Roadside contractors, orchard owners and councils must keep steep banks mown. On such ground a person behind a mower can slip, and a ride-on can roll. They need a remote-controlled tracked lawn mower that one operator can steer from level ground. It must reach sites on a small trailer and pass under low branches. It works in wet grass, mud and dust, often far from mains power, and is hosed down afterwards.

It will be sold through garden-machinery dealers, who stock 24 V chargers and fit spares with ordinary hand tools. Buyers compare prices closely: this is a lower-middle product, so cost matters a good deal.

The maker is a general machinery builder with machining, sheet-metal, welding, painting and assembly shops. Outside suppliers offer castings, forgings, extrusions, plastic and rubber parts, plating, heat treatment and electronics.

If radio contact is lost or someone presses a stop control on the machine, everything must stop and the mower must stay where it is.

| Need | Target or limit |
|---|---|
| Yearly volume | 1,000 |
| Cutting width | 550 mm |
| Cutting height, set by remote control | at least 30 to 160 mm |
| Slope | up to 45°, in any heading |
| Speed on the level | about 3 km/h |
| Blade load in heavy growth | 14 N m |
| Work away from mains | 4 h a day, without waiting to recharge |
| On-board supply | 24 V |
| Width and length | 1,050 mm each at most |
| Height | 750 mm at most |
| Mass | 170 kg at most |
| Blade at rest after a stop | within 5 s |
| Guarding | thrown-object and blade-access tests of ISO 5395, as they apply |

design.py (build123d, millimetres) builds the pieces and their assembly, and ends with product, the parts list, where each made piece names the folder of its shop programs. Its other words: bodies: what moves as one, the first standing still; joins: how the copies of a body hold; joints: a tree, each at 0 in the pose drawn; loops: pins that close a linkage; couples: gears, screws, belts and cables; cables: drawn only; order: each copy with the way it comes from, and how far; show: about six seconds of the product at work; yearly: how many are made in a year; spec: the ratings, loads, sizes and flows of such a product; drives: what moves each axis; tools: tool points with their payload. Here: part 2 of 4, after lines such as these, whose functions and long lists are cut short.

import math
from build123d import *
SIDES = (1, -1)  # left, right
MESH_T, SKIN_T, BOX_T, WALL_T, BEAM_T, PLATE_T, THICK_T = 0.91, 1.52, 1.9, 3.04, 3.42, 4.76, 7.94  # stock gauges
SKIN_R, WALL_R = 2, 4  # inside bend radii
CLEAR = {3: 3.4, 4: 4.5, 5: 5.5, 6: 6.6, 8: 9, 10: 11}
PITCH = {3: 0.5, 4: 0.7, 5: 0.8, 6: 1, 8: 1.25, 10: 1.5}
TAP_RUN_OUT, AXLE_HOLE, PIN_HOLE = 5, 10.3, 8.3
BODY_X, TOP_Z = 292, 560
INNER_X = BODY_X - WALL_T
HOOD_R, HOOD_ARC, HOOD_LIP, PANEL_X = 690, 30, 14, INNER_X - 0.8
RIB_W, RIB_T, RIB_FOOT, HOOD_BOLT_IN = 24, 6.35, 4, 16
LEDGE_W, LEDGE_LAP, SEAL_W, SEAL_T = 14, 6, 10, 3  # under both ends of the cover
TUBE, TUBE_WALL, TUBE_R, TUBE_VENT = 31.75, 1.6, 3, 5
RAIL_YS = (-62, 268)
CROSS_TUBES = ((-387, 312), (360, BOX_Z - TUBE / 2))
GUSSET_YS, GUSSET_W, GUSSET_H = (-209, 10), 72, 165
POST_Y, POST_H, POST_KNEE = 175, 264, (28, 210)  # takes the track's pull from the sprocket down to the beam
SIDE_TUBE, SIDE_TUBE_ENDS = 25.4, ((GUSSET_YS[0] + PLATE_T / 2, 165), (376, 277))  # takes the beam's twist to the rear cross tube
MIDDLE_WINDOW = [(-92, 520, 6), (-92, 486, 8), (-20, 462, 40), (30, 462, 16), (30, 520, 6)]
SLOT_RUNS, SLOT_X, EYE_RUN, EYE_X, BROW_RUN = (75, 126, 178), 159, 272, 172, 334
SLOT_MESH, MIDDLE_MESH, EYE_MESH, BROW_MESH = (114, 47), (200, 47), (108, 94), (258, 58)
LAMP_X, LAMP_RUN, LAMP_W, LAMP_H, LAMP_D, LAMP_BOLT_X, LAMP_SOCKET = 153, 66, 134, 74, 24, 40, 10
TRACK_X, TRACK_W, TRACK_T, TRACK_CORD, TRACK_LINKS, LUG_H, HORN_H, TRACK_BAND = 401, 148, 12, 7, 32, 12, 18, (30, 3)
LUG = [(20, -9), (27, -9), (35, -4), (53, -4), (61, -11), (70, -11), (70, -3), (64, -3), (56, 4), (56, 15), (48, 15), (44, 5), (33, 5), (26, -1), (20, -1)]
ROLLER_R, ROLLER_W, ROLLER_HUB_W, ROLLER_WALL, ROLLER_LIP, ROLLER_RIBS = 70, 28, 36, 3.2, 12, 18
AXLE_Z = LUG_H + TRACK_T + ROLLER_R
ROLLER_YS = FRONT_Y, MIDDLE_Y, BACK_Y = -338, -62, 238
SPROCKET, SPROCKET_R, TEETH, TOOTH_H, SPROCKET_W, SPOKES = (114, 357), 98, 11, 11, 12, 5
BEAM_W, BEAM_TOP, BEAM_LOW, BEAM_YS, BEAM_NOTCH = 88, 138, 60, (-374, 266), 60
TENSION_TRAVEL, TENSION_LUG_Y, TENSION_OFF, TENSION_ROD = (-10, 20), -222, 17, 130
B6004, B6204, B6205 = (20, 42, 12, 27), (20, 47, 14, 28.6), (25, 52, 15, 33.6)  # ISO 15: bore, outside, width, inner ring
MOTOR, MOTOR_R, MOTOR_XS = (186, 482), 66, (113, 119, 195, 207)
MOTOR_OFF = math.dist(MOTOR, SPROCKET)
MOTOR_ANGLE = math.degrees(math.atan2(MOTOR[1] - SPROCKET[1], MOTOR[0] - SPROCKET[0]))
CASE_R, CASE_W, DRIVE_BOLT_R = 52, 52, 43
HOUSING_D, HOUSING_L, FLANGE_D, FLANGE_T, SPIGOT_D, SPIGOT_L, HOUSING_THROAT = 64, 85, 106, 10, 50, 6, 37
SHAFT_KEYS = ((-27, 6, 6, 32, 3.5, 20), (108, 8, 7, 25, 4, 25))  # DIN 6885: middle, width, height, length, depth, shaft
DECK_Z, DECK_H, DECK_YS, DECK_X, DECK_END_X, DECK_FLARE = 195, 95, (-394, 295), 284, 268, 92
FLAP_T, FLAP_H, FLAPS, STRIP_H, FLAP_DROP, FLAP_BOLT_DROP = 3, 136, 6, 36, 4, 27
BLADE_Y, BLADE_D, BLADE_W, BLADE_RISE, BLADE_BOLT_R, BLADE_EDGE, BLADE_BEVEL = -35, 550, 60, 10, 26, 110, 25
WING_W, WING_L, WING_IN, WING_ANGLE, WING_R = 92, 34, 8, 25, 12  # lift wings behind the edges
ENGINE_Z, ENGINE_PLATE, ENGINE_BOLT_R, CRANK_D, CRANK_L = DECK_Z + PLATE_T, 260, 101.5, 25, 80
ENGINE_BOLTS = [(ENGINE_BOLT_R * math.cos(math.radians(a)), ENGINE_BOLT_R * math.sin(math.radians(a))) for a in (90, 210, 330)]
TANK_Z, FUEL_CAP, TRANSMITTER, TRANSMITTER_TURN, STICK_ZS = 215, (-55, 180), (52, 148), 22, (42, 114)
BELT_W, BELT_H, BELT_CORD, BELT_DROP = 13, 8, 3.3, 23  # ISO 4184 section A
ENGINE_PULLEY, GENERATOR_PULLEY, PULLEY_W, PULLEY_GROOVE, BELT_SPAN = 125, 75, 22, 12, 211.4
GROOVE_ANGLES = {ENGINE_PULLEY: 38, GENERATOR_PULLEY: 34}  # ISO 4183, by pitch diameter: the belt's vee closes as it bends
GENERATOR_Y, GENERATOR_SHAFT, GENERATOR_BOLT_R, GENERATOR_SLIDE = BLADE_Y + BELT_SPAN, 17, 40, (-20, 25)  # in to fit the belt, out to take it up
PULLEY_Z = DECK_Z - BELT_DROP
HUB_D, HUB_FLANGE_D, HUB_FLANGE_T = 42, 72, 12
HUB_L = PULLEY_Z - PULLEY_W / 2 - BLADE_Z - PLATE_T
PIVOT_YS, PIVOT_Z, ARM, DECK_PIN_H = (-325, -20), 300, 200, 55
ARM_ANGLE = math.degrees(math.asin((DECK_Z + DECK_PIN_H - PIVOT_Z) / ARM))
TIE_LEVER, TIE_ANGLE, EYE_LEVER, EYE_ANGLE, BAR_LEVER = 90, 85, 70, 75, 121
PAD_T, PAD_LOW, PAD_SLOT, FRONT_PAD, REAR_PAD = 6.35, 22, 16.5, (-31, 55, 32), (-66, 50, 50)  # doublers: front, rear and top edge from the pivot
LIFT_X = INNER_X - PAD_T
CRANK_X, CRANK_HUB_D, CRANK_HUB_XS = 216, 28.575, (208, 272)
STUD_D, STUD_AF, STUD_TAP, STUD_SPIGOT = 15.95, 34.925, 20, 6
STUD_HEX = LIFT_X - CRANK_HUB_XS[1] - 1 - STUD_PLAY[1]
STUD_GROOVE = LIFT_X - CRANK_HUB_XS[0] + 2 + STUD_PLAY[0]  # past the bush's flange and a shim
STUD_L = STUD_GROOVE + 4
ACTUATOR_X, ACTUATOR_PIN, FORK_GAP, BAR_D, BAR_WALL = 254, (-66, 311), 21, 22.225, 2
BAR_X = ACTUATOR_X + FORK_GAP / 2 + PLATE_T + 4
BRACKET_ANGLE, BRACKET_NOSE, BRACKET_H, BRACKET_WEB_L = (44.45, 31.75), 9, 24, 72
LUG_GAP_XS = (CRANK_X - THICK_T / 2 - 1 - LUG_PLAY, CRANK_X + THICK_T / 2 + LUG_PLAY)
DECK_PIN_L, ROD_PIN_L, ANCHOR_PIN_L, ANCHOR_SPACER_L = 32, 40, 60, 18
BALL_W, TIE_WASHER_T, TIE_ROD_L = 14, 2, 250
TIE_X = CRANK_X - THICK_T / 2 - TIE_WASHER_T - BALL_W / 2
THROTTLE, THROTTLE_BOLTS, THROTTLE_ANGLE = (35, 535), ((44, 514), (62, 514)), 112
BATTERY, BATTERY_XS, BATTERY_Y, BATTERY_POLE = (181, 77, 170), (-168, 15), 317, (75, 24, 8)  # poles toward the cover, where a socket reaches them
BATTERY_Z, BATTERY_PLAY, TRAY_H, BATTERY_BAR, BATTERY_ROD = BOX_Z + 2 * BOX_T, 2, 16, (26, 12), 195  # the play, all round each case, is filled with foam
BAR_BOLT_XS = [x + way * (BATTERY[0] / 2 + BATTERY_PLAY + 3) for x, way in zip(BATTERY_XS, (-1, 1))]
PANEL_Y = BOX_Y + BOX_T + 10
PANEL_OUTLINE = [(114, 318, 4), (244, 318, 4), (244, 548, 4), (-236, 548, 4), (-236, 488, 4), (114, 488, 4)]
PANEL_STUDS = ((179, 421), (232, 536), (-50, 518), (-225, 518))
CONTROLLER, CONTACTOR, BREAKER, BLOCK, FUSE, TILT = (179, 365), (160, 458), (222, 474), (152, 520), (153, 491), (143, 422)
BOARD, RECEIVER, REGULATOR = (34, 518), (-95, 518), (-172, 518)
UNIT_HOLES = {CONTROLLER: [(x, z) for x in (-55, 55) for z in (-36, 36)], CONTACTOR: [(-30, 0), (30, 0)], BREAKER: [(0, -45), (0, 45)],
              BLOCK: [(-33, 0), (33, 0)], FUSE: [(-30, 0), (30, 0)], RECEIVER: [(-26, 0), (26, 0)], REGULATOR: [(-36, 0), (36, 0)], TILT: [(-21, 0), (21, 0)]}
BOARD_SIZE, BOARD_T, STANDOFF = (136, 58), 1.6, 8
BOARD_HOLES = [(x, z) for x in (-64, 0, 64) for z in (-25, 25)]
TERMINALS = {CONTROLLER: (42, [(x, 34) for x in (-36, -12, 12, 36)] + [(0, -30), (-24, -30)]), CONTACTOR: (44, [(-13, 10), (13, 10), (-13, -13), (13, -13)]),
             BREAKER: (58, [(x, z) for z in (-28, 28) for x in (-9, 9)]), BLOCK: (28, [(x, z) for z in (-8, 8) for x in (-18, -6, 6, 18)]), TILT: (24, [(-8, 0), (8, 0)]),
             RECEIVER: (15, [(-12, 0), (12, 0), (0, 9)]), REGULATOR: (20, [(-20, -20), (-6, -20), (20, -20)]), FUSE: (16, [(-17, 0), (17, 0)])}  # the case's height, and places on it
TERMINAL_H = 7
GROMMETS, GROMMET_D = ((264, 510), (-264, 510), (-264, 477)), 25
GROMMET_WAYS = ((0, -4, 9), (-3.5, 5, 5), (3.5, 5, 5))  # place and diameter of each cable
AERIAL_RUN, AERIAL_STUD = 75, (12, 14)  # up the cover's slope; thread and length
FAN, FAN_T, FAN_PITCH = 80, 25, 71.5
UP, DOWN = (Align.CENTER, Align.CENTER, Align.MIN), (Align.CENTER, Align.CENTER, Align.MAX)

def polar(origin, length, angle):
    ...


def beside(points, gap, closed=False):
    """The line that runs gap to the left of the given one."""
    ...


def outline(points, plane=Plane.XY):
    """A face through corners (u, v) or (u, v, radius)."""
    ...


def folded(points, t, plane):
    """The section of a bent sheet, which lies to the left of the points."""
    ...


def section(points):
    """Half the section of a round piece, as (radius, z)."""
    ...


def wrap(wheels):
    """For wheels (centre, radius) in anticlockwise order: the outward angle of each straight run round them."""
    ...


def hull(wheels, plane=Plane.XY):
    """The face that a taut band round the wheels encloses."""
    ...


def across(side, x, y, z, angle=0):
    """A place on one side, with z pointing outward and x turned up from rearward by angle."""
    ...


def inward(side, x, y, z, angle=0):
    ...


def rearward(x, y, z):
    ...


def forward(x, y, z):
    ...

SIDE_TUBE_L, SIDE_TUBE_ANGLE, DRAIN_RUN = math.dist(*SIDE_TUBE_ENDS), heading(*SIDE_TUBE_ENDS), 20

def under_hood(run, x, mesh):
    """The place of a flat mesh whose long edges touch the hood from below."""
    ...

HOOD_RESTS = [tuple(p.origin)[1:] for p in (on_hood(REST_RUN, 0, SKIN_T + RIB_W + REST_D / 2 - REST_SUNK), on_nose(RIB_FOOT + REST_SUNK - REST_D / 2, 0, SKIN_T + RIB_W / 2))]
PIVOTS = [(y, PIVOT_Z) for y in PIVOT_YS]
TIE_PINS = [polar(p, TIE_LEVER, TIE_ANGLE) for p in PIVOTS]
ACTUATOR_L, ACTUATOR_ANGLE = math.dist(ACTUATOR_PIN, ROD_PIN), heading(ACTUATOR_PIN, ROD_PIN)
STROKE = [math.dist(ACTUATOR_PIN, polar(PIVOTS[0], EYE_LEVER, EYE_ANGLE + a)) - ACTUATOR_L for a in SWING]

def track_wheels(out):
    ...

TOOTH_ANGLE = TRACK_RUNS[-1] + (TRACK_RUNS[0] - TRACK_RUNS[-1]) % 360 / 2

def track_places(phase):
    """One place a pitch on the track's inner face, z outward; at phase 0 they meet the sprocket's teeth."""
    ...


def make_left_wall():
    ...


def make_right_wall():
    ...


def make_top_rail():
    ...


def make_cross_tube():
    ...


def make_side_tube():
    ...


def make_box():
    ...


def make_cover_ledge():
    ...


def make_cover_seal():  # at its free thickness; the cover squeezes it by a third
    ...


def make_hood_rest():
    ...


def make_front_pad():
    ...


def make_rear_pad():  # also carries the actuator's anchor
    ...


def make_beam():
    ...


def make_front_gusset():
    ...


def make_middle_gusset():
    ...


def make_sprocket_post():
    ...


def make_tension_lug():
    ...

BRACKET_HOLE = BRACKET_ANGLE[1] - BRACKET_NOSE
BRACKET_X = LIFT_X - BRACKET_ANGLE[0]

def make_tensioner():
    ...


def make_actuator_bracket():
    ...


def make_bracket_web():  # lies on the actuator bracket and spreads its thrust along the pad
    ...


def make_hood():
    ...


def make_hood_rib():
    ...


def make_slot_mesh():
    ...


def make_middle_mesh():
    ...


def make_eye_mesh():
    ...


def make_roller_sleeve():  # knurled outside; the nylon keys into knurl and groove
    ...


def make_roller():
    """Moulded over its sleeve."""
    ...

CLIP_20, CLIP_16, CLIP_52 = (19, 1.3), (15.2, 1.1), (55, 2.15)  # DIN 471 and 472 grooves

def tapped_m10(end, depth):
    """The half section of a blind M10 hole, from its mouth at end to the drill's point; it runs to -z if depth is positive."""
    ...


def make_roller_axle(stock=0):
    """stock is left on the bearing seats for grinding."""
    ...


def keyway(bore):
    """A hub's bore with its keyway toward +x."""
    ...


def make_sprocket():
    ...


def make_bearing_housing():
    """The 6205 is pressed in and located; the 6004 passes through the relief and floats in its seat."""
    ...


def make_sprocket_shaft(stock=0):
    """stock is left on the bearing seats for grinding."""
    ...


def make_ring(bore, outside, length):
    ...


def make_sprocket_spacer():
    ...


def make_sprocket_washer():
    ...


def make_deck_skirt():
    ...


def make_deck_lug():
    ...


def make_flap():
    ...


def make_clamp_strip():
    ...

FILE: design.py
def make_blade_hub():
    bore = CRANK_D / 2
    with BuildPart() as hub:
        revolve(section([(bore, 0.5), (bore + 0.5, 0), (HUB_FLANGE_D / 2 - 0.5, 0), (HUB_FLANGE_D / 2, 0.5), (HUB_FLANGE_D / 2, HUB_FLANGE_T - 0.5), (HUB_FLANGE_D / 2 - 0.5, HUB_FLANGE_T), (HUB_D / 2, HUB_FLANGE_T, 2),
                         (HUB_D / 2, HUB_L - 1), (HUB_D / 2 - 1, HUB_L), (bore + 0.5, HUB_L), (bore, HUB_L - 0.5)]))
        extrude(keyway(CRANK_D), HUB_L, mode=Mode.SUBTRACT)
        with GridLocations(2 * BLADE_BOLT_R, 0, 2, 1):
            Hole(3)  # tapped M6, for the shear bolts
    return hub.part


BLADE_END = math.sqrt((BLADE_D / 2) ** 2 - (BLADE_W / 2) ** 2)


def make_blade():  # turns clockwise seen from above
    back, root = PLATE_T / math.tan(math.radians(BLADE_BEVEL)), (BLADE_W / 2 + PLATE_T, 0)
    wing = [(0, 0), (*root, WING_R + PLATE_T), polar(root, WING_L - PLATE_T, WING_ANGLE)]
    with BuildPart() as blade:
        with BuildSketch():
            Rectangle(2 * BLADE_END, BLADE_W)
            Circle(4.9, mode=Mode.SUBTRACT)
            with GridLocations(2 * BLADE_BOLT_R, 0, 2, 1):
                Circle(6.4 / 2, mode=Mode.SUBTRACT)
        extrude(amount=PLATE_T)
        for side in SIDES:
            extrude(folded(wing, PLATE_T, Plane((side * (BLADE_END - WING_IN), 0, 0), (0, side, 0), (side, 0, 0))), WING_W, dir=(-side, 0, 0))
            bevel = [(-side * BLADE_W / 2, 0), (-side * (BLADE_W / 2 - back), PLATE_T), (-side * BLADE_W / 2, PLATE_T)]
            extrude(outline(bevel, Plane.YZ.offset(side * BLADE_END)), BLADE_EDGE, dir=(-side, 0, 0), mode=Mode.SUBTRACT)
    return blade.part


# ---------------------------------------------------------------- lift

HUB_HOLE = CRANK_HUB_D + 0.3
ARM_TIP, TIE_TIP = polar((0, 0), ARM, ARM_ANGLE), polar((0, 0), TIE_LEVER, TIE_ANGLE)
PIVOT_BUSH, ARM_BUSH = (16, 18, 12, 24), (12, 14, 9, 20)  # bore, outside, length, flange


def make_crank():
    with BuildPart() as crank:
        extrude(hull([((0, 0), 19), (ARM_TIP, 14)], Plane.YZ), THICK_T / 2, both=True)
        extrude(hull([((0, 0), 19), (TIE_TIP, 13)], Plane.YZ), THICK_T / 2, both=True)
        for spot, d in (((0, 0), HUB_HOLE), (ARM_TIP, ARM_BUSH[1]), (TIE_TIP, 10)):  # hub, reamed for a bush, tapped M10
            with Locations(across(1, 0, *spot)):
                Hole(d / 2)
    return crank.part


def make_lever():
    eye, bar = polar((0, 0), EYE_LEVER, EYE_ANGLE), polar((0, 0), BAR_LEVER, TIE_ANGLE)
    with BuildPart() as lever:
        extrude(hull([((0, 0), 19), (eye, 12), (bar, 17)], Plane.YZ), PLATE_T / 2, both=True)
        for spot, d in (((0, 0), HUB_HOLE), (eye, PIN_HOLE), (bar, BAR_D + 0.3)):
            with Locations(across(1, 0, *spot)):
                Hole(d / 2)
    return lever.part


def make_crank_hub():
    r, seat, length = CRANK_HUB_D / 2, PIVOT_BUSH[1] / 2, CRANK_HUB_XS[1] - CRANK_HUB_XS[0]
    with BuildPart() as hub:
        revolve(section([(seat + 0.5, 0), (r, 0), (r, length), (seat + 0.5, length), (seat, length - 0.5), (seat, 0.5)]))  # H7, for the bushes
    return hub.part


def make_cross_bar():
    with BuildPart() as bar:
        with BuildSketch(Plane.YZ):
            Circle(BAR_D / 2)
            Circle(BAR_D / 2 - BAR_WALL, mode=Mode.SUBTRACT)
        extrude(amount=BAR_X, both=True)
    return bar.part


def make_pivot_stud():
    r, g = STUD_D / 2, STUD_GROOVE
    with BuildPart() as stud:
        with BuildSketch():
            RegularPolygon(STUD_AF / 2, 6, major_radius=False)
        extrude(amount=STUD_HEX)
        revolve(section([(0, -STUD_SPIGOT), (r - 1, -STUD_SPIGOT), (r, 1 - STUD_SPIGOT), (r, g), (CLIP_16[0] / 2, g), (CLIP_16[0] / 2, g + CLIP_16[1]), (r, g + CLIP_16[1]),
                         (r, STUD_L - 1), (r - 1, STUD_L), (0, STUD_L)]))
        revolve(section([(0, -STUD_SPIGOT), *tapped_m10(-STUD_SPIGOT, -STUD_TAP)]), mode=Mode.SUBTRACT)
    return stud.part


# ---------------------------------------------------------------- electrics

UNIT_SCREWS = [(x + u, z + v) for (x, z), holes in UNIT_HOLES.items() for u, v in holes]
BOARD_POSTS = [(BOARD[0] + u, BOARD[1] + v) for u, v in BOARD_HOLES]
UNIT_Y, UNIT_FOOT = PANEL_Y + PLATE_T, 3


def make_electrics_panel():
    with BuildPart() as panel:
        extrude(outline(PANEL_OUTLINE, Plane.XZ), PLATE_T, dir=(0, 1, 0))
        for spots, d in ((PANEL_STUDS, CLEAR[6]), (UNIT_SCREWS, 4), (BOARD_POSTS, 3)):  # M4 and M3 are tapped
            with Locations(*[forward(x, 0, z) for x, z in spots]):
                Hole(d / 2)
    return panel.part


def make_battery_tray():
    half, bend = BATTERY[1] / 2 + BATTERY_PLAY + BOX_T, SKIN_R + BOX_T
    with BuildPart() as tray:
        extrude(folded([(-half, TRAY_H), (-half, 0, bend), (half, 0, bend), (half, TRAY_H)], BOX_T, Plane.YZ), BATTERY[0] - 6, both=True)
    return tray.part


def make_battery_bar():
    half, bend = BATTERY_BAR[0] / 2, SKIN_R + BOX_T
    with BuildPart() as bar:
        extrude(folded([(-half, BATTERY_BAR[1]), (-half, 0, bend), (half, 0, bend), (half, BATTERY_BAR[1])], BOX_T, Plane.YZ), (BAR_BOLT_XS[1] - BAR_BOLT_XS[0]) / 2 + 9, both=True)
        with GridLocations(BAR_BOLT_XS[1] - BAR_BOLT_XS[0], 0, 2, 1):
            Hole(CLEAR[6] / 2)
    return bar.part


def make_relay_board():
    with BuildPart() as board:
        with BuildSketch():
            Rectangle(*BOARD_SIZE)
            with Locations(*BOARD_HOLES):
                Circle(1.6, mode=Mode.SUBTRACT)
        extrude(amount=BOARD_T)
    return board.part


# ---------------------------------------------------------------- bought units


def make_track():
    with BuildPart() as lug:
        with BuildSketch(Plane.XY.offset(TRACK_T - 3)):
            Polygon(*beside(LUG, -3, closed=True), align=None)
        with BuildSketch(Plane.XY.offset(TRACK_T + LUG_H)):
            Polygon(*LUG, align=None)
        loft(ruled=True)
    with BuildPart() as horn:
        extrude(outline([(-13, 2), (-5, -HORN_H), (5, -HORN_H), (13, 2)], Plane.YZ.offset(ROLLER_W / 2 + 1.5)), 12, dir=(1, 0, 0))
    with BuildPart() as track:
        extrude(hull(track_wheels(TRACK_T), Plane.YZ), TRACK_W / 2, both=True)
        extrude(hull(track_wheels(TRACK_T + TRACK_BAND[1]), Plane.YZ), TRACK_BAND[0] / 2, both=True)
        extrude(hull(track_wheels(0), Plane.YZ), TRACK_W / 2, both=True, mode=Mode.SUBTRACT)
        with Locations(*track_places(0)):  # pockets for the teeth, each with a window that lets mud out
            Box(SPROCKET_W + 3, 30, 2 * TRACK_T, mode=Mode.SUBTRACT)
            Box(7, 9, 2 * TRACK_T + 10, mode=Mode.SUBTRACT)
        with Locations(*[place * Pos(0, 0, TRACK_T + TRACK_BAND[1]) for phase in (0.28, 0.72) for place in track_places(phase)]):  # seams between cores and pockets
            Box(TRACK_BAND[0] + 2, 2.5, 4, mode=Mode.SUBTRACT)
        with Locations(*[place * Rot(0, 0, a) for place in track_places(0.5) for a in (0, 180)]):
            add([lug.part, horn.part])
        split(bisect_by=Plane.XY)  # the lugs lie flat on the ground
    return track.part


CASE_DEPTH = INNER_X - MOTOR_XS[3]
MOTOR_LUGS = [polar((MOTOR_OFF, 0), MOTOR_R - 2, 60 * k) for k in range(6)]


def make_gear_case():
    """The wall's inner face is z = 0, the output is on the axis and the motor toward +x."""
    with BuildPart() as case:
        extrude(hull([((0, 0), CASE_R), ((MOTOR_OFF * 0.55, 0), CASE_R + 4), ((MOTOR_OFF, 0), 42)]), CASE_W, dir=(0, 0, -1))
        fillet(case.edges().group_by(Axis.Z)[0], 8)
        with Locations((MOTOR_OFF, 0, -CASE_W + 10)):
            Cylinder(46, CASE_DEPTH - CASE_W + 10, align=DOWN)
        with Locations((MOTOR_OFF, 0, -CASE_DEPTH)):
            Cylinder(MOTOR_R - 3, MOTOR_XS[3] - MOTOR_XS[2], align=DOWN)
            with PolarLocations(50, 6):
                Box(18, 5, CASE_DEPTH - CASE_W + 12, align=UP)
        with Locations(*[(*spot, -CASE_DEPTH) for spot in MOTOR_LUGS]):
            Cylinder(6.5, MOTOR_XS[3] - MOTOR_XS[2], align=DOWN)
        with Locations(*[(x, side * (CASE_R + 1), -26) for x in (38, 80) for side in SIDES]):
            Cylinder(7, 30)
        Hole(17, CASE_W - 6)
        Hole(SPIGOT_D / 2 + 0.02, SPIGOT_L - WALL_T + 1)
        with PolarLocations(DRIVE_BOLT_R, 4):
            Hole(4, 18)
    return case.part


def make_gear_output():
    with BuildPart() as output:
        with Locations((0, 0, -5)):
            Cylinder(16.95, CASE_W - 11.1, align=DOWN)
        extrude(keyway(B6004[0]), -CASE_W, mode=Mode.SUBTRACT)
    return output.part


def make_motor_stator():
    with BuildPart() as stator:
        with BuildSketch():
            Circle(MOTOR_R - 6)
            with Locations(*[Rot(0, 0, a) * Pos(MOTOR_R - 4, 0) for a in range(0, 360, 10) if a % 60 and not 60 < a % 180 < 120]):
                Rectangle(8, 4)
            Rectangle(54, 2 * (MOTOR_R - 4))  # two flat pads among the fins
            with PolarLocations(MOTOR_R - 4, 6):
                Circle(6)
        extrude(amount=MOTOR_XS[1] - MOTOR_XS[2])
    return stator.part


def make_motor_cap():
    depth = MOTOR_XS[1] - MOTOR_XS[0]
    with BuildPart() as cap:
        Cylinder(MOTOR_R - 5, depth, align=DOWN)
        with PolarLocations(MOTOR_R - 2, 6):
            Cylinder(6.5, depth - 1, align=DOWN)
            Cylinder(2, depth, align=DOWN, mode=Mode.SUBTRACT)
    return cap.part


def make_motor_grille():
    with BuildPart() as grille:
        Cylinder(MOTOR_R - 12, 3, align=DOWN)
        with PolarLocations(40, 18):
            Box(14, 5, 6, mode=Mode.SUBTRACT)
        Cylinder(17, 5, align=DOWN)
    return grille.part


SHROUD_Z, CYLINDER_Z, ROPE_TURN, ROPE_LEAN = 148, 82, 110, 30
TAIL_ROOT, TAIL_TURN, TAIL_PIPE = (-15, -54), 60, ((0, -35), (42, -58), (66, -58))  # its root (x, y), degrees inboard from forward, and its way (run, z)


def make_engine_block():
    with BuildPart() as block:
        revolve(section([(0, 0), (117, 0), (117, 16), (92, 22), (86, 60), (86, 132), (70, SHROUD_Z), (0, SHROUD_Z)]))
        with Locations((0, -146, CYLINDER_Z)):
            Box(84, 152, 84)
        with Locations(*[(0, -100 - 11 * k, CYLINDER_Z) for k in range(9)]):
            Box(116, 4, 112)
        with Locations(across(1, 40, -200, CYLINDER_Z), across(-1, 40, -200, CYLINDER_Z)):  # carburettor and exhaust stub
            Cylinder(17, 45, align=UP)
        with Locations((63, -200, CYLINDER_Z)):
            Cylinder(19, 48, align=DOWN)
        with Locations((0, 105, 131)):  # tank bracket
            Box(90, 60, 6, align=UP)
        with Locations((-80, 30, 40)):  # oil filler
            Cylinder(12, 80, rotation=(0, -25, 0), align=UP)
        Cylinder(17.55, 100, align=UP, mode=Mode.SUBTRACT)
        with Locations(*ENGINE_BOLTS):
            Cylinder(4, 15, align=UP, mode=Mode.SUBTRACT)
    return block.part


CRANK_SHOULDER = PULLEY_Z + PULLEY_W / 2 - ENGINE_Z
CRANK_KEY_Z = CRANK_SHOULDER - 3 - 25


def make_crankshaft():
    with BuildPart() as shaft:
        revolve(section([(0, 99.9), (17.5, 99.9), (17.5, CRANK_SHOULDER), (CRANK_D / 2 - 0.02, CRANK_SHOULDER), (CRANK_D / 2 - 0.02, 1 - CRANK_L), (CRANK_D / 2 - 1, -CRANK_L),
                         (9.525 / 2, -CRANK_L), (9.525 / 2, 28 - CRANK_L), (0, 28 - CRANK_L)]))
        with BuildSketch(Plane((CRANK_D / 2 - 4, 0, CRANK_KEY_Z), (0, 0, 1), (1, 0, 0))):
            SlotOverall(50, 8)
        extrude(amount=4, mode=Mode.SUBTRACT)
    return shaft.part


def make_engine_shroud():
    with BuildPart() as shroud:
        extrude(hull([((0, 0), 118), ((0, -150), 68)], Plane.XY.offset(SHROUD_Z)), 58, dir=(0, 0, 1))
        fillet(shroud.edges().group_by(Axis.Z)[-1], 26)
    return shroud.part


def make_recoil_starter():
    with BuildPart() as starter:
        with Locations((0, 0, SHROUD_Z + 58)):
            Cone(88, 76, 32, align=UP)
        fillet(starter.edges().group_by(Axis.Z)[-1], 6)
        with Locations((0, 0, SHROUD_Z + 90)), PolarLocations(52, 20):
            Box(30, 6, 8, mode=Mode.SUBTRACT)
        with Locations(Rot(0, 0, ROPE_TURN) * Pos(68, 0, SHROUD_Z + 74) * Rot(0, ROPE_LEAN, 0)):  # rope guide and grip: the pull goes up through the open bay
            Cylinder(7, 44, align=UP)
            with Locations((0, 0, 48)):
                Cylinder(10, 72, rotation=(90, 0, 0))
    return starter.part


def make_fuel_tank():
    with BuildPart() as tank:
        with BuildSketch(Plane.XY.offset(137)):
            with Locations((0, 172)):
                RectangleRounded(194, 104, 24)
        extrude(amount=TANK_Z - 137)
        fillet(tank.edges().group_by(Axis.Z)[-1], 8)
    return tank.part


def make_fuel_cap():
    with BuildPart() as cap:
        revolve(section([(0, 0), (26, 0), (26, 8), (33, 8), (33, 34, 18), (0, 34)]))
        with Locations((0, 0, 16)), PolarLocations(32, 10):
            Cylinder(3, 14)
    return cap.part


def make_rocker_cover():
    with BuildPart() as cover:
        with BuildSketch():
            RectangleRounded(84, 92, 10)
        extrude(amount=4)
        with BuildSketch(Plane.XY.offset(4)):
            RegularPolygon(39, 8, major_radius=False, rotation=22.5)
        extrude(amount=22, taper=10)
        with GridLocations(68, 76, 2, 2):
            Cylinder(4.5, 9, align=UP)
    return cover.part


def make_air_cleaner():
    with BuildPart() as cleaner:
        Box(76, 130, 118)
        fillet(cleaner.edges(), 12)
    return cleaner.part


def make_muffler():
    with BuildPart() as muffler:
        Box(76, 130, 100)
        fillet(muffler.edges(), 10)
        with Locations(*[(0, -65, z) for z in range(-32, 33, 8)]):
            Box(34, 6, 3.5, mode=Mode.SUBTRACT)
        slant = Plane((*TAIL_ROOT, 0), polar((0, 0), 1, TAIL_TURN - 90), polar((0, 0), 1, TAIL_TURN - 180))
        with BuildLine(slant) as pipe:  # the tail pipe blows level and aslant across the deck's front, away from cross tube and lamp lead
            FilletPolyline(*TAIL_PIPE, radius=30)
        with BuildSketch(Plane(pipe.line @ 0, z_dir=pipe.line % 0)):
            Circle(9)
        sweep(path=pipe.line)
        with Locations(Plane(pipe.line @ 1, z_dir=pipe.line % 1)):
            Hole(7.8, 12)
    return muffler.part


def make_generator_stator():
    with BuildPart() as stator:
        revolve(section([(12.05, -4), (18, -4), (18, 0), (56, 0), (56, 22), (48, 22), (48, 96), (12.05, 96)]))
        with PolarLocations(GENERATOR_BOLT_R, 4, 45):
            Cylinder(3, 14, align=UP, mode=Mode.SUBTRACT)
    return stator.part


def make_generator_rotor():
    end, r = CRANK_SHOULDER - PULLEY_W + 1, GENERATOR_SHAFT / 2 - 0.02
    with BuildPart() as rotor:
        revolve(section([(0, 108), (58, 108, 6), (58, 25), (49, 25), (49, 96.1), (12, 96.1), (12, CRANK_SHOULDER), (r, CRANK_SHOULDER), (r, end), (4, end), (4, end + 18), (0, end + 18)]))
        with BuildSketch(Plane((GENERATOR_SHAFT / 2 - 3, 0, PULLEY_Z - ENGINE_Z), (0, 0, 1), (1, 0, 0))):
            SlotOverall(16, 5)
        extrude(amount=3, mode=Mode.SUBTRACT)
    return rotor.part


def make_belt():
    """Section A, 40 degrees when straight; drawn as it sits, with its vee closed to each groove's."""
    wheels = [((0, 0), ENGINE_PULLEY / 2), ((0, BELT_SPAN), GENERATOR_PULLEY / 2)]
    angles = wrap(wheels)

    def vee(k, at):
        centre, pitch_r = wheels[k]
        r, root = pitch_r + BELT_CORD, BELT_W / 2 - BELT_H * math.tan(math.radians(GROOVE_ANGLES[2 * pitch_r] / 2))
        return outline([(r, -BELT_W / 2), (r, BELT_W / 2), (r - BELT_H, root), (r - BELT_H, -root)], Plane((*centre, 0), polar((0, 0), 1, at), polar((0, 0), 1, at - 90)))

    with BuildPart() as belt:
        for k, (centre, _) in enumerate(wheels):
            on, off = angles[k - 1], angles[k]
            revolve(vee(k, on), Axis((*centre, 0), (0, 0, 1)), (off - on) % 360)
            loft([vee(k, off), vee(k - 1, off)], ruled=True)
    return belt.part


ACTUATOR_TUBE, ACTUATOR_CAP = ACTUATOR_L + STROKE[0] - 38, 9


def make_actuator_housing():
    """The rear pin lies along z; the rod points along +x, with the motor toward +y."""
    with BuildPart() as housing:
        Cylinder(10, 20)
        with Locations((7, 0, 0)):
            Box(14, 20, 20)
        for start, length, r in ((13, 19, 20), (32, 1, 19.3), (33, 8, 20)):  # gear case, seam and cover
            extrude(hull([((0, 0), r), ((38, 0), r)], Plane.YZ.offset(start)), length, dir=(1, 0, 0))
        with Locations(*[across(1, 41, 20, side * 15.5) for side in SIDES]):  # cover screws
            Cylinder(2.7, 2.5, align=UP)
        with BuildSketch(Plane.YZ.offset(41)):
            RectangleRounded(33, 33, 12)
        extrude(amount=ACTUATOR_TUBE - 41)
        with BuildSketch(Plane.YZ.offset(41)):
            Circle(10.05)
        extrude(amount=ACTUATOR_TUBE, mode=Mode.SUBTRACT)
        Hole(4.1)
    return housing.part


def make_actuator_cap():
    with BuildPart() as cap:
        with BuildSketch(Plane.YZ):
            RectangleRounded(34, 34, 12.5)
        extrude(amount=ACTUATOR_CAP)
        fillet(cap.edges().group_by(Axis.X)[-1], 2)
        with Locations(across(1, 0, 0, 0)):
            Hole(10.05)
    return cap.part


def make_actuator_motor():
    with BuildPart() as motor:
        revolve(section([(0, 0), (19, 0), (19, 66), (18.4, 66), (18.4, 67), (19, 67), (19, 74, 3), (6, 74), (6, 78, 1), (0, 78)]))  # can, seam, end cap and bearing boss
        with Locations((0, 0, 74)), PolarLocations(12, 2):
            Cylinder(2.7, 2, align=UP)  # through screws
    return motor.part


def make_actuator_rod():
    with BuildPart() as rod:
        with BuildSketch(Plane.YZ.offset(10)):
            Circle(10)
        extrude(amount=41 - ACTUATOR_L - STROKE[0] - 10)
        Hole(4.1)
    return rod.part


def make_lamp_body():
    with BuildPart() as body:
        with BuildSketch():
            RectangleRounded(LAMP_W - 12, LAMP_H - 12, 20)
        extrude(amount=LAMP_D - 4)
        fillet(body.edges().group_by(Axis.Z)[-1], 5)
        with BuildSketch(Plane.XY.offset(11)):
            with Locations((0, -7)):
                RectangleRounded(88, 50, 8)
        extrude(amount=LAMP_D, mode=Mode.SUBTRACT)
        with GridLocations(2 * LAMP_BOLT_X, 0, 2, 1):
            Cylinder(2.5, 10, align=UP, mode=Mode.SUBTRACT)
        Cylinder(5.5, LAMP_SOCKET, align=DOWN)
    return body.part


def make_lamp_reflector():
    with BuildPart() as reflector:
        with BuildSketch(Plane.XY.offset(11)):
            with Locations((0, -6)):
                RectangleRounded(87, 47, 8)
        extrude(amount=5)
        with BuildSketch(Plane.XY.offset(16)):
            with Locations((0, 10), (0, -5), (0, -21)):
                SlotOverall(80, 11)
        extrude(amount=4, taper=35)
        with Locations((0, 10, 20), (0, -5, 20)), GridLocations(12, 0, 6, 1):
            Cone(2.2, 1.4, 1.4, align=UP)  # LEDs
    return reflector.part


def make_lamp_lens():
    with BuildPart() as room:
        with BuildSketch():
            RectangleRounded(LAMP_W - 12, LAMP_H - 12, 20)
        extrude(amount=LAMP_D - 2)
        fillet(room.edges().group_by(Axis.Z)[-1], 2)
    with BuildPart() as lens:
        with BuildSketch():
            RectangleRounded(LAMP_W - 6, LAMP_H - 6, 23)
        extrude(amount=LAMP_D)
        fillet(lens.edges().group_by(Axis.Z)[-1], 5)
        with BuildSketch():
            RectangleRounded(LAMP_W, LAMP_H, 26)
        extrude(amount=6)
        with GridLocations(2 * LAMP_BOLT_X, LAMP_H - 5, 2, 2):
            Cylinder(3.5, 9, align=UP)
        with GridLocations(5, LAMP_H - 6.4, 13, 2):
            Cylinder(1.2, LAMP_D - 6, align=UP)  # flutes
        add(room.part, mode=Mode.SUBTRACT)
    return lens.part


def make_throttle_case():
    """Seen from the left, with z outward from the wall."""
    with BuildPart() as case:
        extrude(hull([((0, 0), 38), ((32, -14), 16)]), 30, dir=(0, 0, 1))
        fillet(case.edges().group_by(Axis.Z)[-1], 7)
        extrude(outline([polar((0, 0), 14, THROTTLE_ANGLE - 100), polar((0, 0), 70, THROTTLE_ANGLE - 62), polar((0, 0), 70, THROTTLE_ANGLE + 32), polar((0, 0), 14, THROTTLE_ANGLE + 70), polar((0, 0), 16, THROTTLE_ANGLE + 165)],
                        Plane.XY.offset(14)), 4, dir=(0, 0, 1), mode=Mode.SUBTRACT)
        Cylinder(3, 30, align=UP)
        with Locations((0, 0, 30)):  # the friction screw's sunk head
            Cylinder(6.5, 3, align=DOWN, mode=Mode.SUBTRACT)
            Cylinder(5, 3, align=DOWN)
            Box(10, 1.2, 1.5, align=DOWN, mode=Mode.SUBTRACT)
        with Locations(*[(y - THROTTLE[0], z - THROTTLE[1]) for y, z in THROTTLE_BOLTS]):
            Cylinder(3, 11, align=UP, mode=Mode.SUBTRACT)
    return case.part


def make_throttle_lever():
    with BuildPart() as lever:
        extrude(hull([((0, 0), 7), ((66, 0), 5)], Plane.XY.offset(14)), 4, dir=(0, 0, 1))
        with Locations((68, 0, 12)):
            Cylinder(8, 54)
        with Locations((56, 0, 16)):
            Box(20, 11, 14)
        Hole(3.03)
    return lever.part


def make_transmitter_case():
    """Standing on its side: its face looks along -x, its handle along +y."""
    with BuildPart() as case:
        extrude(outline([(-62, 30, 16), (-30, 0, 8), (40, 0, 8), (62, 28, 20), (62, 128, 20), (40, 156, 14), (-18, 156, 14), (-62, 116, 16)], Plane.YZ), 23, both=True)
        chamfer(case.edges().group_by(Axis.X)[-1], 7)
        fillet(case.edges().group_by(Axis.X)[0], 5)
        with Locations(*[across(-1, 23, 0, z) for z in STICK_ZS]):
            Hole(26, 6)
        with Locations(*[across(-1, 23, 42, z) for z in (34, 60, 96, 122)]):  # toggle switches
            Cylinder(4, 4, align=UP)
            Cylinder(1.5, 18, align=UP)
        with BuildSketch(Plane.XZ.offset(62)):  # finger recess
            with Locations((0, 72)):
                SlotOverall(64, 20, rotation=90)
        extrude(amount=-8, mode=Mode.SUBTRACT)
        with BuildLine(Plane((0, 56, 0), (0.7, 0.7, 0), (0.7, -0.7, 0))) as bail:
            FilletPolyline((0, 40), (44, 50), (44, 112), (0, 124), radius=8)
        with BuildSketch(Plane(bail.line @ 0, z_dir=bail.line % 0)):
            Circle(2)
        sweep(path=bail.line)
    return case.part


def make_transmitter_stick():
    with BuildPart() as stick:
        revolve(section([(0, 0), (25, 0), (25, 2), (12, 5), (2.5, 6), (2.5, 18), (4.5, 18), (4.5, 30), (0, 30)]))
    return stick.part


def make_battery():
    with BuildPart() as battery:
        Box(*BATTERY, align=UP)
        fillet(battery.edges(), 3)
        with Locations((0, BATTERY_POLE[1], BATTERY[2])), GridLocations(2 * BATTERY_POLE[0], 0, 2, 1):
            Cylinder(7, BATTERY_POLE[2], align=UP)
    return battery.part


def make_battery_band():
    """Foam round the case's foot, at its free thickness. It ends half way across the inner end, beside its neighbour's."""
    with BuildPart() as band:
        with BuildSketch(Plane.XY.offset(4)):
            RectangleRounded(BATTERY[0] + 2 * SEAL_T, BATTERY[1] + 2 * SEAL_T, 3 + SEAL_T)
            RectangleRounded(*BATTERY[:2], 3, mode=Mode.SUBTRACT)
        extrude(amount=SEAL_W)
        with Locations((BATTERY[0] / 2, BATTERY[1] / 2 - 2, 0)):
            Box(4 * SEAL_T, BATTERY[1], BATTERY[2], mode=Mode.SUBTRACT)
    return band.part


def make_unit(place, foot, case):
    """A module on the panel: a foot with its screw holes, a case, and terminals on top."""
    height, terminals = TERMINALS[place]
    with BuildPart() as unit:
        Box(*foot, UNIT_FOOT, align=UP)
        Box(*case, height, align=UP)
        fillet(unit.edges().filter_by(Axis.Z), 2)
        with Locations(*UNIT_HOLES[place]):
            Hole(CLEAR[4] / 2)
        with Locations(*[(*spot, height) for spot in terminals]):
            Box(9, 9, TERMINAL_H, align=UP)
    return unit.part


def make_controller():
    return make_unit(CONTROLLER, (122, 88), (96, 86))


def make_contactor():
    return make_unit(CONTACTOR, (70, 20), (46, 44))


def make_breaker():
    with BuildPart() as breaker:
        add(make_unit(BREAKER, (20, 100), (36, 78)))
        with Locations((0, 0, TERMINALS[BREAKER][0])):
            Box(30, 8, 9, align=UP)  # toggle
    return breaker.part


def make_distribution_block():
    return make_unit(BLOCK, (76, 20), (54, 34))


def make_fuse_holder():
    with BuildPart() as holder:
        add(make_unit(FUSE, (70, 14), (48, 14)))
        with Locations((0, 0, TERMINALS[FUSE][0])):
            Box(19.1, 5.1, 6, align=UP)  # ISO 8820-3 blade fuse
    return holder.part


def make_receiver():
    return make_unit(RECEIVER, (62, 14), (40, 30))


def make_tilt_switch():
    return make_unit(TILT, (54, 12), (32, 22))


def make_aerial():
    d, length = AERIAL_STUD
    with BuildPart() as aerial:
        revolve(section([(0, -length), (d / 2, -length), (d / 2, 0), (22, 0), (21, 15, 6), (0, 15)]))
    return aerial.part


def make_regulator():
    with BuildPart() as regulator:
        add(make_unit(REGULATOR, (82, 22), (60, 54)))
        with Locations((0, 8, TERMINALS[REGULATOR][0])), GridLocations(7, 0, 8, 1):
            Box(2.5, 36, 10, align=UP)
    return regulator.part


def make_stop_body():
    with BuildPart() as body:
        revolve(section([(0, -14), (11, -14), (11, 0), (14.75, 0), (14.75, 11, 1.2), (9.05, 11), (9.05, 5), (0, 5)]))
    return body.part


def make_stop_head():
    with BuildPart() as head:
        revolve(section([(0, 10), (9, 10), (9, 20), (20, 20, 1.5), (20, 39, 9), (0, 39)]))
    return head.part


def make_stop_contacts():
    with BuildPart() as contacts:
        with Locations((0, 0, -SKIN_T)):
            Cylinder(14.5, 14, align=DOWN)
        with Locations((0, 0, -15)):
            Box(22, 38, 32, align=DOWN)
        Cylinder(11, 14, align=DOWN, mode=Mode.SUBTRACT)
    return contacts.part


def make_rocker_switch():
    with BuildPart() as switch:
        Box(21, 15, 2, align=UP)
        Box(19, 12.7, 11, align=DOWN)
        Box(7.8, 4.8, 17.1, align=DOWN)
        extrude(outline([(-8.3, 2), (8.3, 2), (8.3, 5), (-8.3, 3)], Plane.XZ), 5, both=True)
    return switch.part


def make_meter():
    with BuildPart() as meter:
        Box(48, 29, 3, align=UP)
        Box(45.3, 26.3, 19, align=DOWN)
    return meter.part


def make_charge_socket():
    with BuildPart() as socket:
        with BuildSketch():
            SlotOverall(50, 27)
        extrude(amount=4)
        Cylinder(10, 16, align=DOWN)
        Cylinder(7, 8, mode=Mode.SUBTRACT)
    return socket.part


def make_socket_cap():
    with BuildPart() as cap:
        with BuildSketch(Plane.XY.offset(4)):
            SlotOverall(36, 24)
        extrude(amount=7, taper=10)
        Cylinder(7, 8)
    return cap.part


def make_fan_frame():
    with BuildPart() as frame:
        with BuildSketch(Plane.XY, Plane.XY.offset(FAN_T - 4)):
            RectangleRounded(FAN, FAN, 3.5)
        extrude(amount=4)
        Cylinder(FAN / 2 - 0.2, FAN_T, align=UP)
        Hole(38.2)
        Cylinder(17.5, 3, align=UP)
        with PolarLocations(27.5, 4):
            Box(23, 4, 3, align=UP)
        with GridLocations(FAN_PITCH, FAN_PITCH, 2, 2):
            Cylinder(4, FAN_T, align=UP)
            Hole(2.15)
        Cylinder(1.5, 15, align=UP)
    return frame.part


def make_fan_rotor():
    with BuildPart() as rotor:
        with Locations((0, 0, 3.1)):
            Cylinder(17.5, 21, align=UP)
        with Locations((0, 0, 14)), PolarLocations(25.5, 7):
            Box(21, 20, 1.2, rotation=(45, 0, 0))
        Cylinder(1.53, 15.1, align=UP, mode=Mode.SUBTRACT)
    return rotor.part


# ---------------------------------------------------------------- standard parts

FLANGE_HEAD = {5: (8, 5.4, 11.8, 1), 6: (10, 6.6, 14.2, 1.1), 8: (13, 8.1, 18, 1.2), 10: (15, 9.2, 22.3, 1.5)}  # DIN 6921: flats, height, flange, its edge


def make_hexagon(flats, height, shank=0, length=0, bore=0):
    with BuildPart() as part:
        with BuildSketch():
            RegularPolygon(flats / 2, 6, major_radius=False)
        extrude(amount=height)
        if length:
            Cylinder(shank / 2, length, align=DOWN)
        if bore:
            Hole(bore / 2)
    return part.part


def make_flange_bolt(d, length):
    flats, height, flange, edge = FLANGE_HEAD[d]
    with BuildPart() as bolt:
        add(make_hexagon(flats, height, d, length))
        revolve(section([(0, 0), (flange / 2, 0), (flange / 2, edge), (flats / 2 - 0.2, edge + 0.22 * (flange - flats)), (0, edge + 0.22 * (flange - flats))]))
    return bolt.part


def make_flange_nut(d):
    flats, _, flange, edge = FLANGE_HEAD[d]
    with BuildPart() as nut:
        add(make_hexagon(flats, d))
        Cylinder(flange / 2, edge, align=UP)
        Hole(d / 2)
    return nut.part


def make_screw(d, length, head, height):
    with BuildPart() as screw:
        Cylinder(head / 2, height, align=UP)
        Cylinder(d / 2, length, align=DOWN)
        with BuildSketch(Plane.XY.offset(height)):
            RegularPolygon(0.39 * d, 6, major_radius=False)
        extrude(amount=-0.55 * height, mode=Mode.SUBTRACT)
    return screw.part


def make_rod(d, length):
    with BuildPart() as rod:
        Cylinder(d / 2, length, align=DOWN)
    return rod.part


def make_weld_stud(d, length):
    with BuildPart() as stud:
        neck, tip = d / 2 - 0.33 * PITCH[d], 0.6 * PITCH[d]
        revolve(section([(0, 0), (d / 2 + 0.75, 0), (d / 2 + 0.75, 0.75), (d / 2 + 0.5, 1), (neck, 1), (neck, 2), (d / 2, 2), (d / 2, length - tip), (d / 2 - tip, length), (0, length)]))
    return stud.part


def make_board_post():
    with BuildPart() as post:
        add(make_hexagon(5.5, STANDOFF, 3, 6))
        with Locations((0, 0, STANDOFF)):
            Hole(1.5, 6)
    return post.part


def make_clinch_nut():
    with BuildPart() as nut:
        revolve(section([(3, -0.9), (4.35, -0.9), (4.35, 0), (5.5, 0), (5.5, 4), (3, 4)]))
    return nut.part

def make_inner_ring(size):
    bore, _, width, outside = size
    with BuildPart() as ring:
        revolve(section([(bore / 2, 0, 1), (outside / 2, 0), (outside / 2, width), (bore / 2, width, 1)]))
    return ring.part


def make_outer_ring(size):
    with BuildPart() as ring:
        revolve(section([(size[3] / 2 + 0.05, 0.3), (size[1] / 2 - 3.5, 0.3), (size[1] / 2 - 3.5, 0), (size[1] / 2, 0, 1), (size[1] / 2, size[2], 1), (size[1] / 2 - 3.5, size[2]),
                         (size[1] / 2 - 3.5, size[2] - 0.3), (size[3] / 2 + 0.05, size[2] - 0.3)]))
    return ring.part


def make_shaft_circlip(groove, t, lug, width, hole, wide, gap):
    """DIN 471."""
    inner, eye = groove / 2, gap / 2 + wide / 2
    with BuildPart() as ring:
        with BuildSketch() as flat:
            with Locations((0, 0.2 * width)):
                Circle(inner + 0.8 * width)
            with Locations((-eye, -0.6 * inner), (eye, -0.6 * inner)):
                Rectangle(wide, inner + lug, align=(Align.CENTER, Align.MAX))
            Circle(inner + lug, mode=Mode.INTERSECT)
            Circle(inner, mode=Mode.SUBTRACT)
            Rectangle(gap, inner + 2 * lug, align=(Align.CENTER, Align.MAX), mode=Mode.SUBTRACT)
            fillet(flat.vertices(), 0.15 * width)
            with Locations(*[(side * eye, -math.sqrt((inner + lug - hole) ** 2 - eye**2)) for side in SIDES]):
                Circle(hole / 2, mode=Mode.SUBTRACT)
        extrude(amount=t)
    return ring.part


def make_bore_circlip(groove, t, lug, width, hole, gap):
    """DIN 472."""
    outer, eye = groove / 2, gap / 2 + hole
    reach = outer - lug + hole
    turn = math.asin(eye / reach)
    with BuildPart() as ring:
        with BuildSketch() as flat:
            Circle(outer + width)
            with Locations((0, -0.2 * width)):
                Circle(outer - 0.8 * width, mode=Mode.SUBTRACT)
            with Locations(Rot(0, 0, math.degrees(turn)) * Pos(-gap / 4, -outer)):
                Rectangle(2 * hole + gap / 2, 2 * lug)
            mirror(about=Plane.YZ)
            Circle(outer, mode=Mode.INTERSECT)
            Rectangle(gap, groove, align=(Align.CENTER, Align.MAX), mode=Mode.SUBTRACT)
            fillet(flat.vertices(), 0.2 * width)
            with Locations(*[(side * eye, -reach * math.cos(turn)) for side in SIDES]):
                Circle(hole / 2, mode=Mode.SUBTRACT)
        extrude(amount=t)
    return ring.part


def make_key(width, height, length):
    with BuildPart() as key:
        with BuildSketch():
            SlotOverall(length, width)
        extrude(amount=height)
    return key.part


def make_bush(bore, outside, length, flange):
    with BuildPart() as bush:
        revolve(section([(bore / 2, 0.5), (bore / 2 + 0.5, 1), (flange / 2, 1), (flange / 2, 0), (outside / 2, 0), (outside / 2, 1 - length), (bore / 2, 1 - length)]))
    return bush.part


CLEVIS = {8: (14, 3, 2, 3.5), 12: (20, 4, 3.2, 5.5)}  # ISO 2341: head, its height, cross hole, from the end


def make_clevis_pin(d, length):
    head, height, hole, end = CLEVIS[d]
    with BuildPart() as pin:
        revolve(section([(0, height), (head / 2 - 1, height), (head / 2, height - 1), (head / 2, 0), (d / 2 - 0.03, 0), (d / 2 - 0.03, 1.5 - length), (d / 2 - 1, -length), (0, -length)]))
        with Locations(forward(0, 0, end - length)):
            Hole(hole / 2)
    return pin.part


SPLIT_PIN = {8: (1.75, 16, 2.5, 4, 8), 12: (2.8, 20, 3.2, 6.4, 10.4)}  # ISO 1234, by the pin that it secures: over both legs, length, the long leg's excess, eye height, straight run


def make_split_pin(pin_d):
    """The eye seats on z = 0; the legs are opened behind the pin, which lies along y."""
    d, length, excess, eye_h, run = SPLIT_PIN[pin_d]
    gap, turn = 0.01 * d, math.radians(60)
    r, h = d / 2 + gap, eye_h - d
    foot_r = (h * h + gap * gap - r * r) / (2 * (r - gap))
    x, z = (foot_r + gap) * r / (foot_r + r), foot_r * h / (foot_r + r)
    with BuildPart() as pin:
        for side, leg_l in ((1, length + excess), (-1, length)):
            with BuildSketch() as wire:
                Circle(d / 2)
                with Locations((side * (gap - d), 0)):
                    Rectangle(2 * d, 2 * d, mode=Mode.SUBTRACT)
            knee, tail = (side * (gap + d - d * math.cos(turn)), -run - d * math.sin(turn)), leg_l - run - d * turn
            with BuildLine(Plane.XZ) as leg:
                Line((side * gap, 0), (side * gap, -run))
                TangentArc((side * gap, -run), knee, tangent=(0, -1))
                Line(knee, (knee[0] + side * tail * math.sin(turn), knee[1] - tail * math.cos(turn)))
            sweep(wire.sketch, path=leg.line)
        with BuildLine(Plane.XZ) as eye:
            foot = TangentArc((-gap, 0), (-x, z), tangent=(0, 1))
            loop = TangentArc((-x, z), (x, z), tangent=foot % 1)
            TangentArc((x, z), (gap, 0), tangent=loop % 1)
        sweep(wire.sketch, path=eye.line)
    return pin.part


ROD_END_BALL, ROD_END_EYE, ROD_END_L, ROD_END_TAP = 19.05, (26, 10.5), 43, 20  # ISO 12240-4, M10


def make_rod_end_body():
    """The bore lies along y, and the shank points to -z."""
    eye, width = ROD_END_EYE
    with BuildPart() as body:
        Cylinder(eye / 2, width, rotation=(90, 0, 0))
        fillet(body.edges().filter_by(GeomType.CIRCLE), 0.15 * width)
        with BuildSketch(Plane.XY.offset(-ROD_END_L)):
            RegularPolygon(8.5, 6, major_radius=False)
        extrude(amount=6.5)
        with Locations((0, 0, -ROD_END_L)):
            Cylinder(7.5, ROD_END_L - (ROD_END_BALL + eye) / 4, align=UP)
            Cylinder(5, ROD_END_TAP, align=UP, mode=Mode.SUBTRACT)
        with Locations(*[forward(0, side * width / 2, 0) for side in SIDES]):
            Cylinder(0.35 * ROD_END_BALL + 0.15 * eye, 0.1 * width, mode=Mode.SUBTRACT)
        Sphere(ROD_END_BALL / 2 + 0.03, mode=Mode.SUBTRACT)
    return body.part


def make_rod_end_ball():
    with BuildPart() as ball:
        Sphere(ROD_END_BALL / 2)
        Box(ROD_END_BALL, BALL_W, ROD_END_BALL, mode=Mode.INTERSECT)
        Cylinder(5, BALL_W, rotation=(90, 0, 0), mode=Mode.SUBTRACT)
    return ball.part


def make_grommet():
    groove = GROMMET_D / 2
    with BuildPart() as grommet:
        revolve(section([(0, 2), (groove + 3, 2, 0.8), (groove + 3, 0, 0.8), (groove, 0), (groove, -2), (groove + 1.5, -2), (groove + 1.5, -2.6), (groove - 0.5, -5), (0, -5)]))
        for x, y, d in GROMMET_WAYS:
            with Locations((x, y)):
                Hole(d / 2)
    return grommet.part


def make_tube_plug():
    r, seat = BAR_D / 2, BAR_D / 2 - BAR_WALL + 0.02
    with BuildPart() as plug:
        revolve(section([(0, 0), (seat - 2, 0), (seat - 2, -11), (seat - 0.8, -11), (seat, -9), (seat, 0), (r, 0), (r, 1.2, 0.8), (0, 1.2)]))
    return plug.part


def make_square_plug():
    seat = SIDE_TUBE - 2 * TUBE_WALL + 0.04
    with BuildPart() as plug:
        with BuildSketch():
            RectangleRounded(SIDE_TUBE, SIDE_TUBE, TUBE_R)
        extrude(amount=4, taper=20)
        with BuildSketch():
            RectangleRounded(seat, seat, TUBE_R - TUBE_WALL + 0.02)
            Rectangle(seat - 4, seat - 4, mode=Mode.SUBTRACT)
        extrude(amount=-12)
    return plug.part


def make_cable_tie():
    """Drawn tight round rail, wall and harness; x = 0 is the wall's outer face, y = 0 its top."""
    bite, rail, sill = 0.1, -WALL_T - TUBE, MIDDLE_WINDOW[0][1] - TOP_Z
    inside = [(0, -bite), (rail, -bite), (rail - 7.2, -21), (rail - 7.2, -32), (-WALL_T, sill + bite), (0, sill + bite)]
    with BuildPart() as tie:
        extrude(outline(beside(inside, -1.3, closed=True)), 2.4, both=True)
        with Locations((rail - 10.4, -27)):
            Box(5.6, 8, 7.9)  # ratchet head
        extrude(outline(inside), 2.4, both=True, mode=Mode.SUBTRACT)
    return tie.part


# ---------------------------------------------------------------- assembly

WHEELS = [(side, y) for side in SIDES for y in ROLLER_YS]
CHEEKS = [(side, face) for side in SIDES for face in SIDES]
CRANKS = [(side, k) for k in (0, 1) for side in SIDES]
FORK_XS = [ACTUATOR_X + face * (FORK_GAP + PLATE_T) / 2 for face in SIDES]
LUG_XS = (LUG_GAP_XS[0] - PLATE_T / 2, LUG_GAP_XS[1] + PLATE_T / 2)
DECK_ENDS = ((forward, DECK_YS[0], -1), (rearward, DECK_YS[1], 1))
FLAP_Z = DECK_Z - FLAP_BOLT_DROP
ON_TANK = Location((*TRANSMITTER, ENGINE_Z + TANK_Z), (0, 0, TRANSMITTER_TURN))


def on_foot(side, y):
    return Plane((side * BODY_X, y, BEAM_TOP + WALL_T), (side, 0, 0), (0, -side, 0)).location


def on_side_tube(side):
    return Plane((side * (BODY_X + SIDE_TUBE / 2), *SIDE_TUBE_ENDS[0]), (0, *polar((0, 0), 1, SIDE_TUBE_ANGLE)), (0, *polar((0, 0), 1, SIDE_TUBE_ANGLE + 90))).location


def roller(side, y, out=0, face=1):
    """On a roller's axis, out from its middle, looking outward (face 1) or inward."""
    return across(side, TRACK_X, y, AXLE_Z) * Rot(0 if face > 0 else 180, 0, 0) * Pos(0, 0, out)


def cheek(side, face, y, out=0):
    """On a cheek of a beam: x points away from it, and y forward."""
    return Plane((side * (TRACK_X + face * (BEAM_W / 2 + out)), y, AXLE_Z), (side * face, 0, 0), (0, 0, -side * face)).location


def draw_rod(side, face, y):
    return rearward(side * (TRACK_X + face * (BEAM_W / 2 + TENSION_OFF)), y, AXLE_Z)


def drive(side, out, angle=TOOTH_ANGLE):
    return across(side, BODY_X + out, *SPROCKET, angle)


def motor(side, x):
    return across(side, x, *MOTOR, MOTOR_ANGLE)


def keyed(place, shaft, depth):
    return place * Plane((shaft / 2 - depth, 0, 0), (0, 0, 1), (1, 0, 0)).location


def through_pin(side, x, spot, d):
    """A split pin's place: its eye is behind a pin of diameter d that lies across the machine."""
    return Plane((side * x, spot[0] + SPLIT_PIN[d][4] / 2, spot[1]), (0, 0, 1), (0, 1, 0)).location


def eye(side, k):
    """A rod end's place, with its shank toward the other one."""
    return Plane((side * TIE_X, *TIE_PINS[k]), (0, 0, 1), (0, 2 * k - 1, 0)).location


def actuator(side, along=0):
    return Plane((side * ACTUATOR_X, *polar(ACTUATOR_PIN, along, ACTUATOR_ANGLE)), (0, *polar((0, 0), 1, ACTUATOR_ANGLE)), (-1, 0, 0)).location


def engine(x=0, y=0, z=0):
    return Pos(x, BLADE_Y + y, ENGINE_Z + z)


def unit(place, out=0):
    return rearward(place[0], UNIT_Y + out, place[1])


if __name__ == "__main__":
    bolts = {size: make_flange_bolt(*size) for size in ((5, 10), (6, 10), (6, 12), (6, 16), (8, 20), (8, 25), (10, 20), (10, 25))}
    nut_6, nut_8, nut_10 = make_flange_nut(6), make_flange_nut(8), make_hexagon(16, 8.4, bore=10)
    inner_6204, outer_6204, inner_6205, outer_6205 = make_inner_ring(B6204), make_outer_ring(B6204), make_inner_ring(B6205), make_outer_ring(B6205)
    inner_6004, outer_6004, sleeve, motor_screw = make_inner_ring(B6004), make_outer_ring(B6004), make_roller_sleeve(), make_screw(4, 5, 7, 4)
    front_pad, rear_pad, hood_rest, ledge, seal = make_front_pad(), make_rear_pad(), make_hood_rest(), make_cover_ledge(), make_cover_seal()
    rail, cross_tube, beam, tension_lug, bracket, web = make_top_rail(), make_cross_tube(), make_beam(), make_tension_lug(), make_actuator_bracket(), make_bracket_web()
    side_tube, square_plug, front_gusset, middle_gusset, sprocket_post = make_side_tube(), make_square_plug(), make_front_gusset(), make_middle_gusset(), make_sprocket_post()
    rib, slot_mesh, eye_mesh, lamp_body, lamp_reflector, lamp_lens = make_hood_rib(), make_slot_mesh(), make_eye_mesh(), make_lamp_body(), make_lamp_reflector(), make_lamp_lens()
    wheel, axle, axle_clip, tensioner, tension_rod, track = make_roller(), make_roller_axle(), make_shaft_circlip(CLIP_20[0], 1.2, 4, 2.6, 2, 4, 3.6), make_tensioner(), make_rod(10, TENSION_ROD), make_track()
    gear_case, gear_output, stator, motor_cap, grille = make_gear_case(), make_gear_output(), make_motor_stator(), make_motor_cap(), make_motor_grille()
    housing, shaft, spacer, sprocket, housing_clip = make_bearing_housing(), make_sprocket_shaft(), make_sprocket_spacer(), make_sprocket(), make_bore_circlip(CLIP_52[0], 2, 6.7, 4.7, 2.5, 7.6)
    drive_key, sprocket_key, end_washer = make_key(*SHAFT_KEYS[0][1:4]), make_key(*SHAFT_KEYS[1][1:4]), make_sprocket_washer()
    skirt, deck_lug, flap, strip = make_deck_skirt(), make_deck_lug(), make_flap(), make_clamp_strip()
    crank, lever, crank_hub, stud, stud_clip, stud_shim = make_crank(), make_lever(), make_crank_hub(), make_pivot_stud(), make_shaft_circlip(CLIP_16[0], 1, 3.7, 2.2, 1.7, 3.4, 3.3), make_ring(16, 22, 1)
    pivot_bush, arm_bush, deck_pin, pin_washer = make_bush(*PIVOT_BUSH), make_bush(*ARM_BUSH), make_clevis_pin(12, DECK_PIN_L), make_ring(13, 24, 2.5)
    split_12, split_8, rod_pin, anchor_pin, anchor_spacer = make_split_pin(12), make_split_pin(8), make_clevis_pin(8, ROD_PIN_L), make_clevis_pin(8, ANCHOR_PIN_L), make_ring(8.4, 14, ANCHOR_SPACER_L)
    rod_end, ball, tie_rod, tie_washer, tie_screw = make_rod_end_body(), make_rod_end_ball(), make_rod(10, TIE_ROD_L), make_ring(10.5, 20, TIE_WASHER_T), make_screw(10, 30, 16, 10)
    actuator_cap, rod_washer, shear_bolt, battery_band = make_actuator_cap(), make_ring(8.4, 16, 1.6), make_hexagon(10, 4, 6, 16), make_battery_band()
    actuator_housing, actuator_motor, actuator_rod, stick = make_actuator_housing(), make_actuator_motor(), make_actuator_rod(), make_transmitter_stick()
    battery, battery_rod, clinch_nut, panel_stud, panel_spacer = make_battery(), make_rod(6, BATTERY_ROD), make_clinch_nut(), make_weld_stud(6, 25), make_ring(8.4, 14, 10)
    unit_screw, board_screw, post, fan_stud, fan_nut = make_screw(4, 8, 7, 4), make_screw(3, 6, 5.5, 3), make_board_post(), make_weld_stud(4, 30), make_hexagon(7, 3.2, bore=4)
    grommet, tie, switch, tube_plug = make_grommet(), make_cable_tie(), make_rocker_switch(), make_tube_plug()
    assembly = Compound(children=[
        Pos(BODY_X, 0, 0) * make_left_wall(),  # Left wall-1
        Pos(-BODY_X, 0, 0) * make_right_wall(),  # Right wall-1
        *[Location((s * (INNER_X - TUBE / 2), sum(RAIL_YS) / 2, TOP_Z - TUBE / 2), (0, 0, 90)) * rail for s in SIDES],  # Top rail
        *[Pos(0, y, z) * cross_tube for y, z in CROSS_TUBES],  # Cross tube
        Location() * make_box(),  # Rear box-1
        *[Pos(s * TRACK_X, 0, 0) * beam for s in SIDES],  # Track beam
        *[on_side_tube(s) * side_tube for s in SIDES],  # Side tube
        *[on_side_tube(s) * Location((SIDE_TUBE_L, 0, 0), (0, 90, 0)) * square_plug for s in SIDES],  # Square plug
        *[on_foot(s, GUSSET_YS[0]) * front_gusset for s in SIDES],  # Front gusset
        *[on_foot(s, GUSSET_YS[1]) * middle_gusset for s in SIDES],  # Middle gusset
        *[on_foot(s, POST_Y) * sprocket_post for s in SIDES],  # Sprocket post
        *[cheek(s, f, TENSION_LUG_Y) * Rot(90, 0, 0) * tension_lug for s, f in CHEEKS],  # Tension lug
        *[Pos(s * (INNER_X - PAD_T / 2), *PIVOTS[0]) * front_pad for s in SIDES],  # Front pad
        *[Pos(s * (INNER_X - PAD_T / 2), *PIVOTS[1]) * rear_pad for s in SIDES],  # Rear pad
        *[inward(s, INNER_X, *spot) * hood_rest for s in SIDES for spot in HOOD_RESTS],  # Hood rest
        *[Pos(s * (INNER_X - LEDGE_W / 2), 0, 0) * ledge for s in SIDES],  # Cover ledge
        *[Pos(s * (INNER_X - SEAL_W / 2), 0, 0) * seal for s in SIDES],  # Cover seal
        *[Plane((s * BRACKET_X, ACTUATOR_PIN[0] + BRACKET_HOLE, ACTUATOR_PIN[1]), (s, 0, 0), (0, 0, -s)).location * bracket for s in SIDES],  # Actuator bracket
        *[Plane((s * LIFT_X, ACTUATOR_PIN[0] + BRACKET_HOLE - PLATE_T, ACTUATOR_PIN[1] + (BRACKET_H + PLATE_T) / 2), (-s, 0, 0), (0, 0, -s)).location * web for s in SIDES],  # Bracket web
        Location() * make_hood(),  # Hood-1
        *[Pos(s * (PANEL_X - RIB_T / 2), 0, 0) * rib for s in SIDES],  # Hood rib
        *[under_hood(run, s * SLOT_X, SLOT_MESH) * slot_mesh for s in SIDES for run in SLOT_RUNS],  # Slot mesh
        under_hood(SLOT_RUNS[2], 0, MIDDLE_MESH) * make_middle_mesh(),  # Middle mesh-1
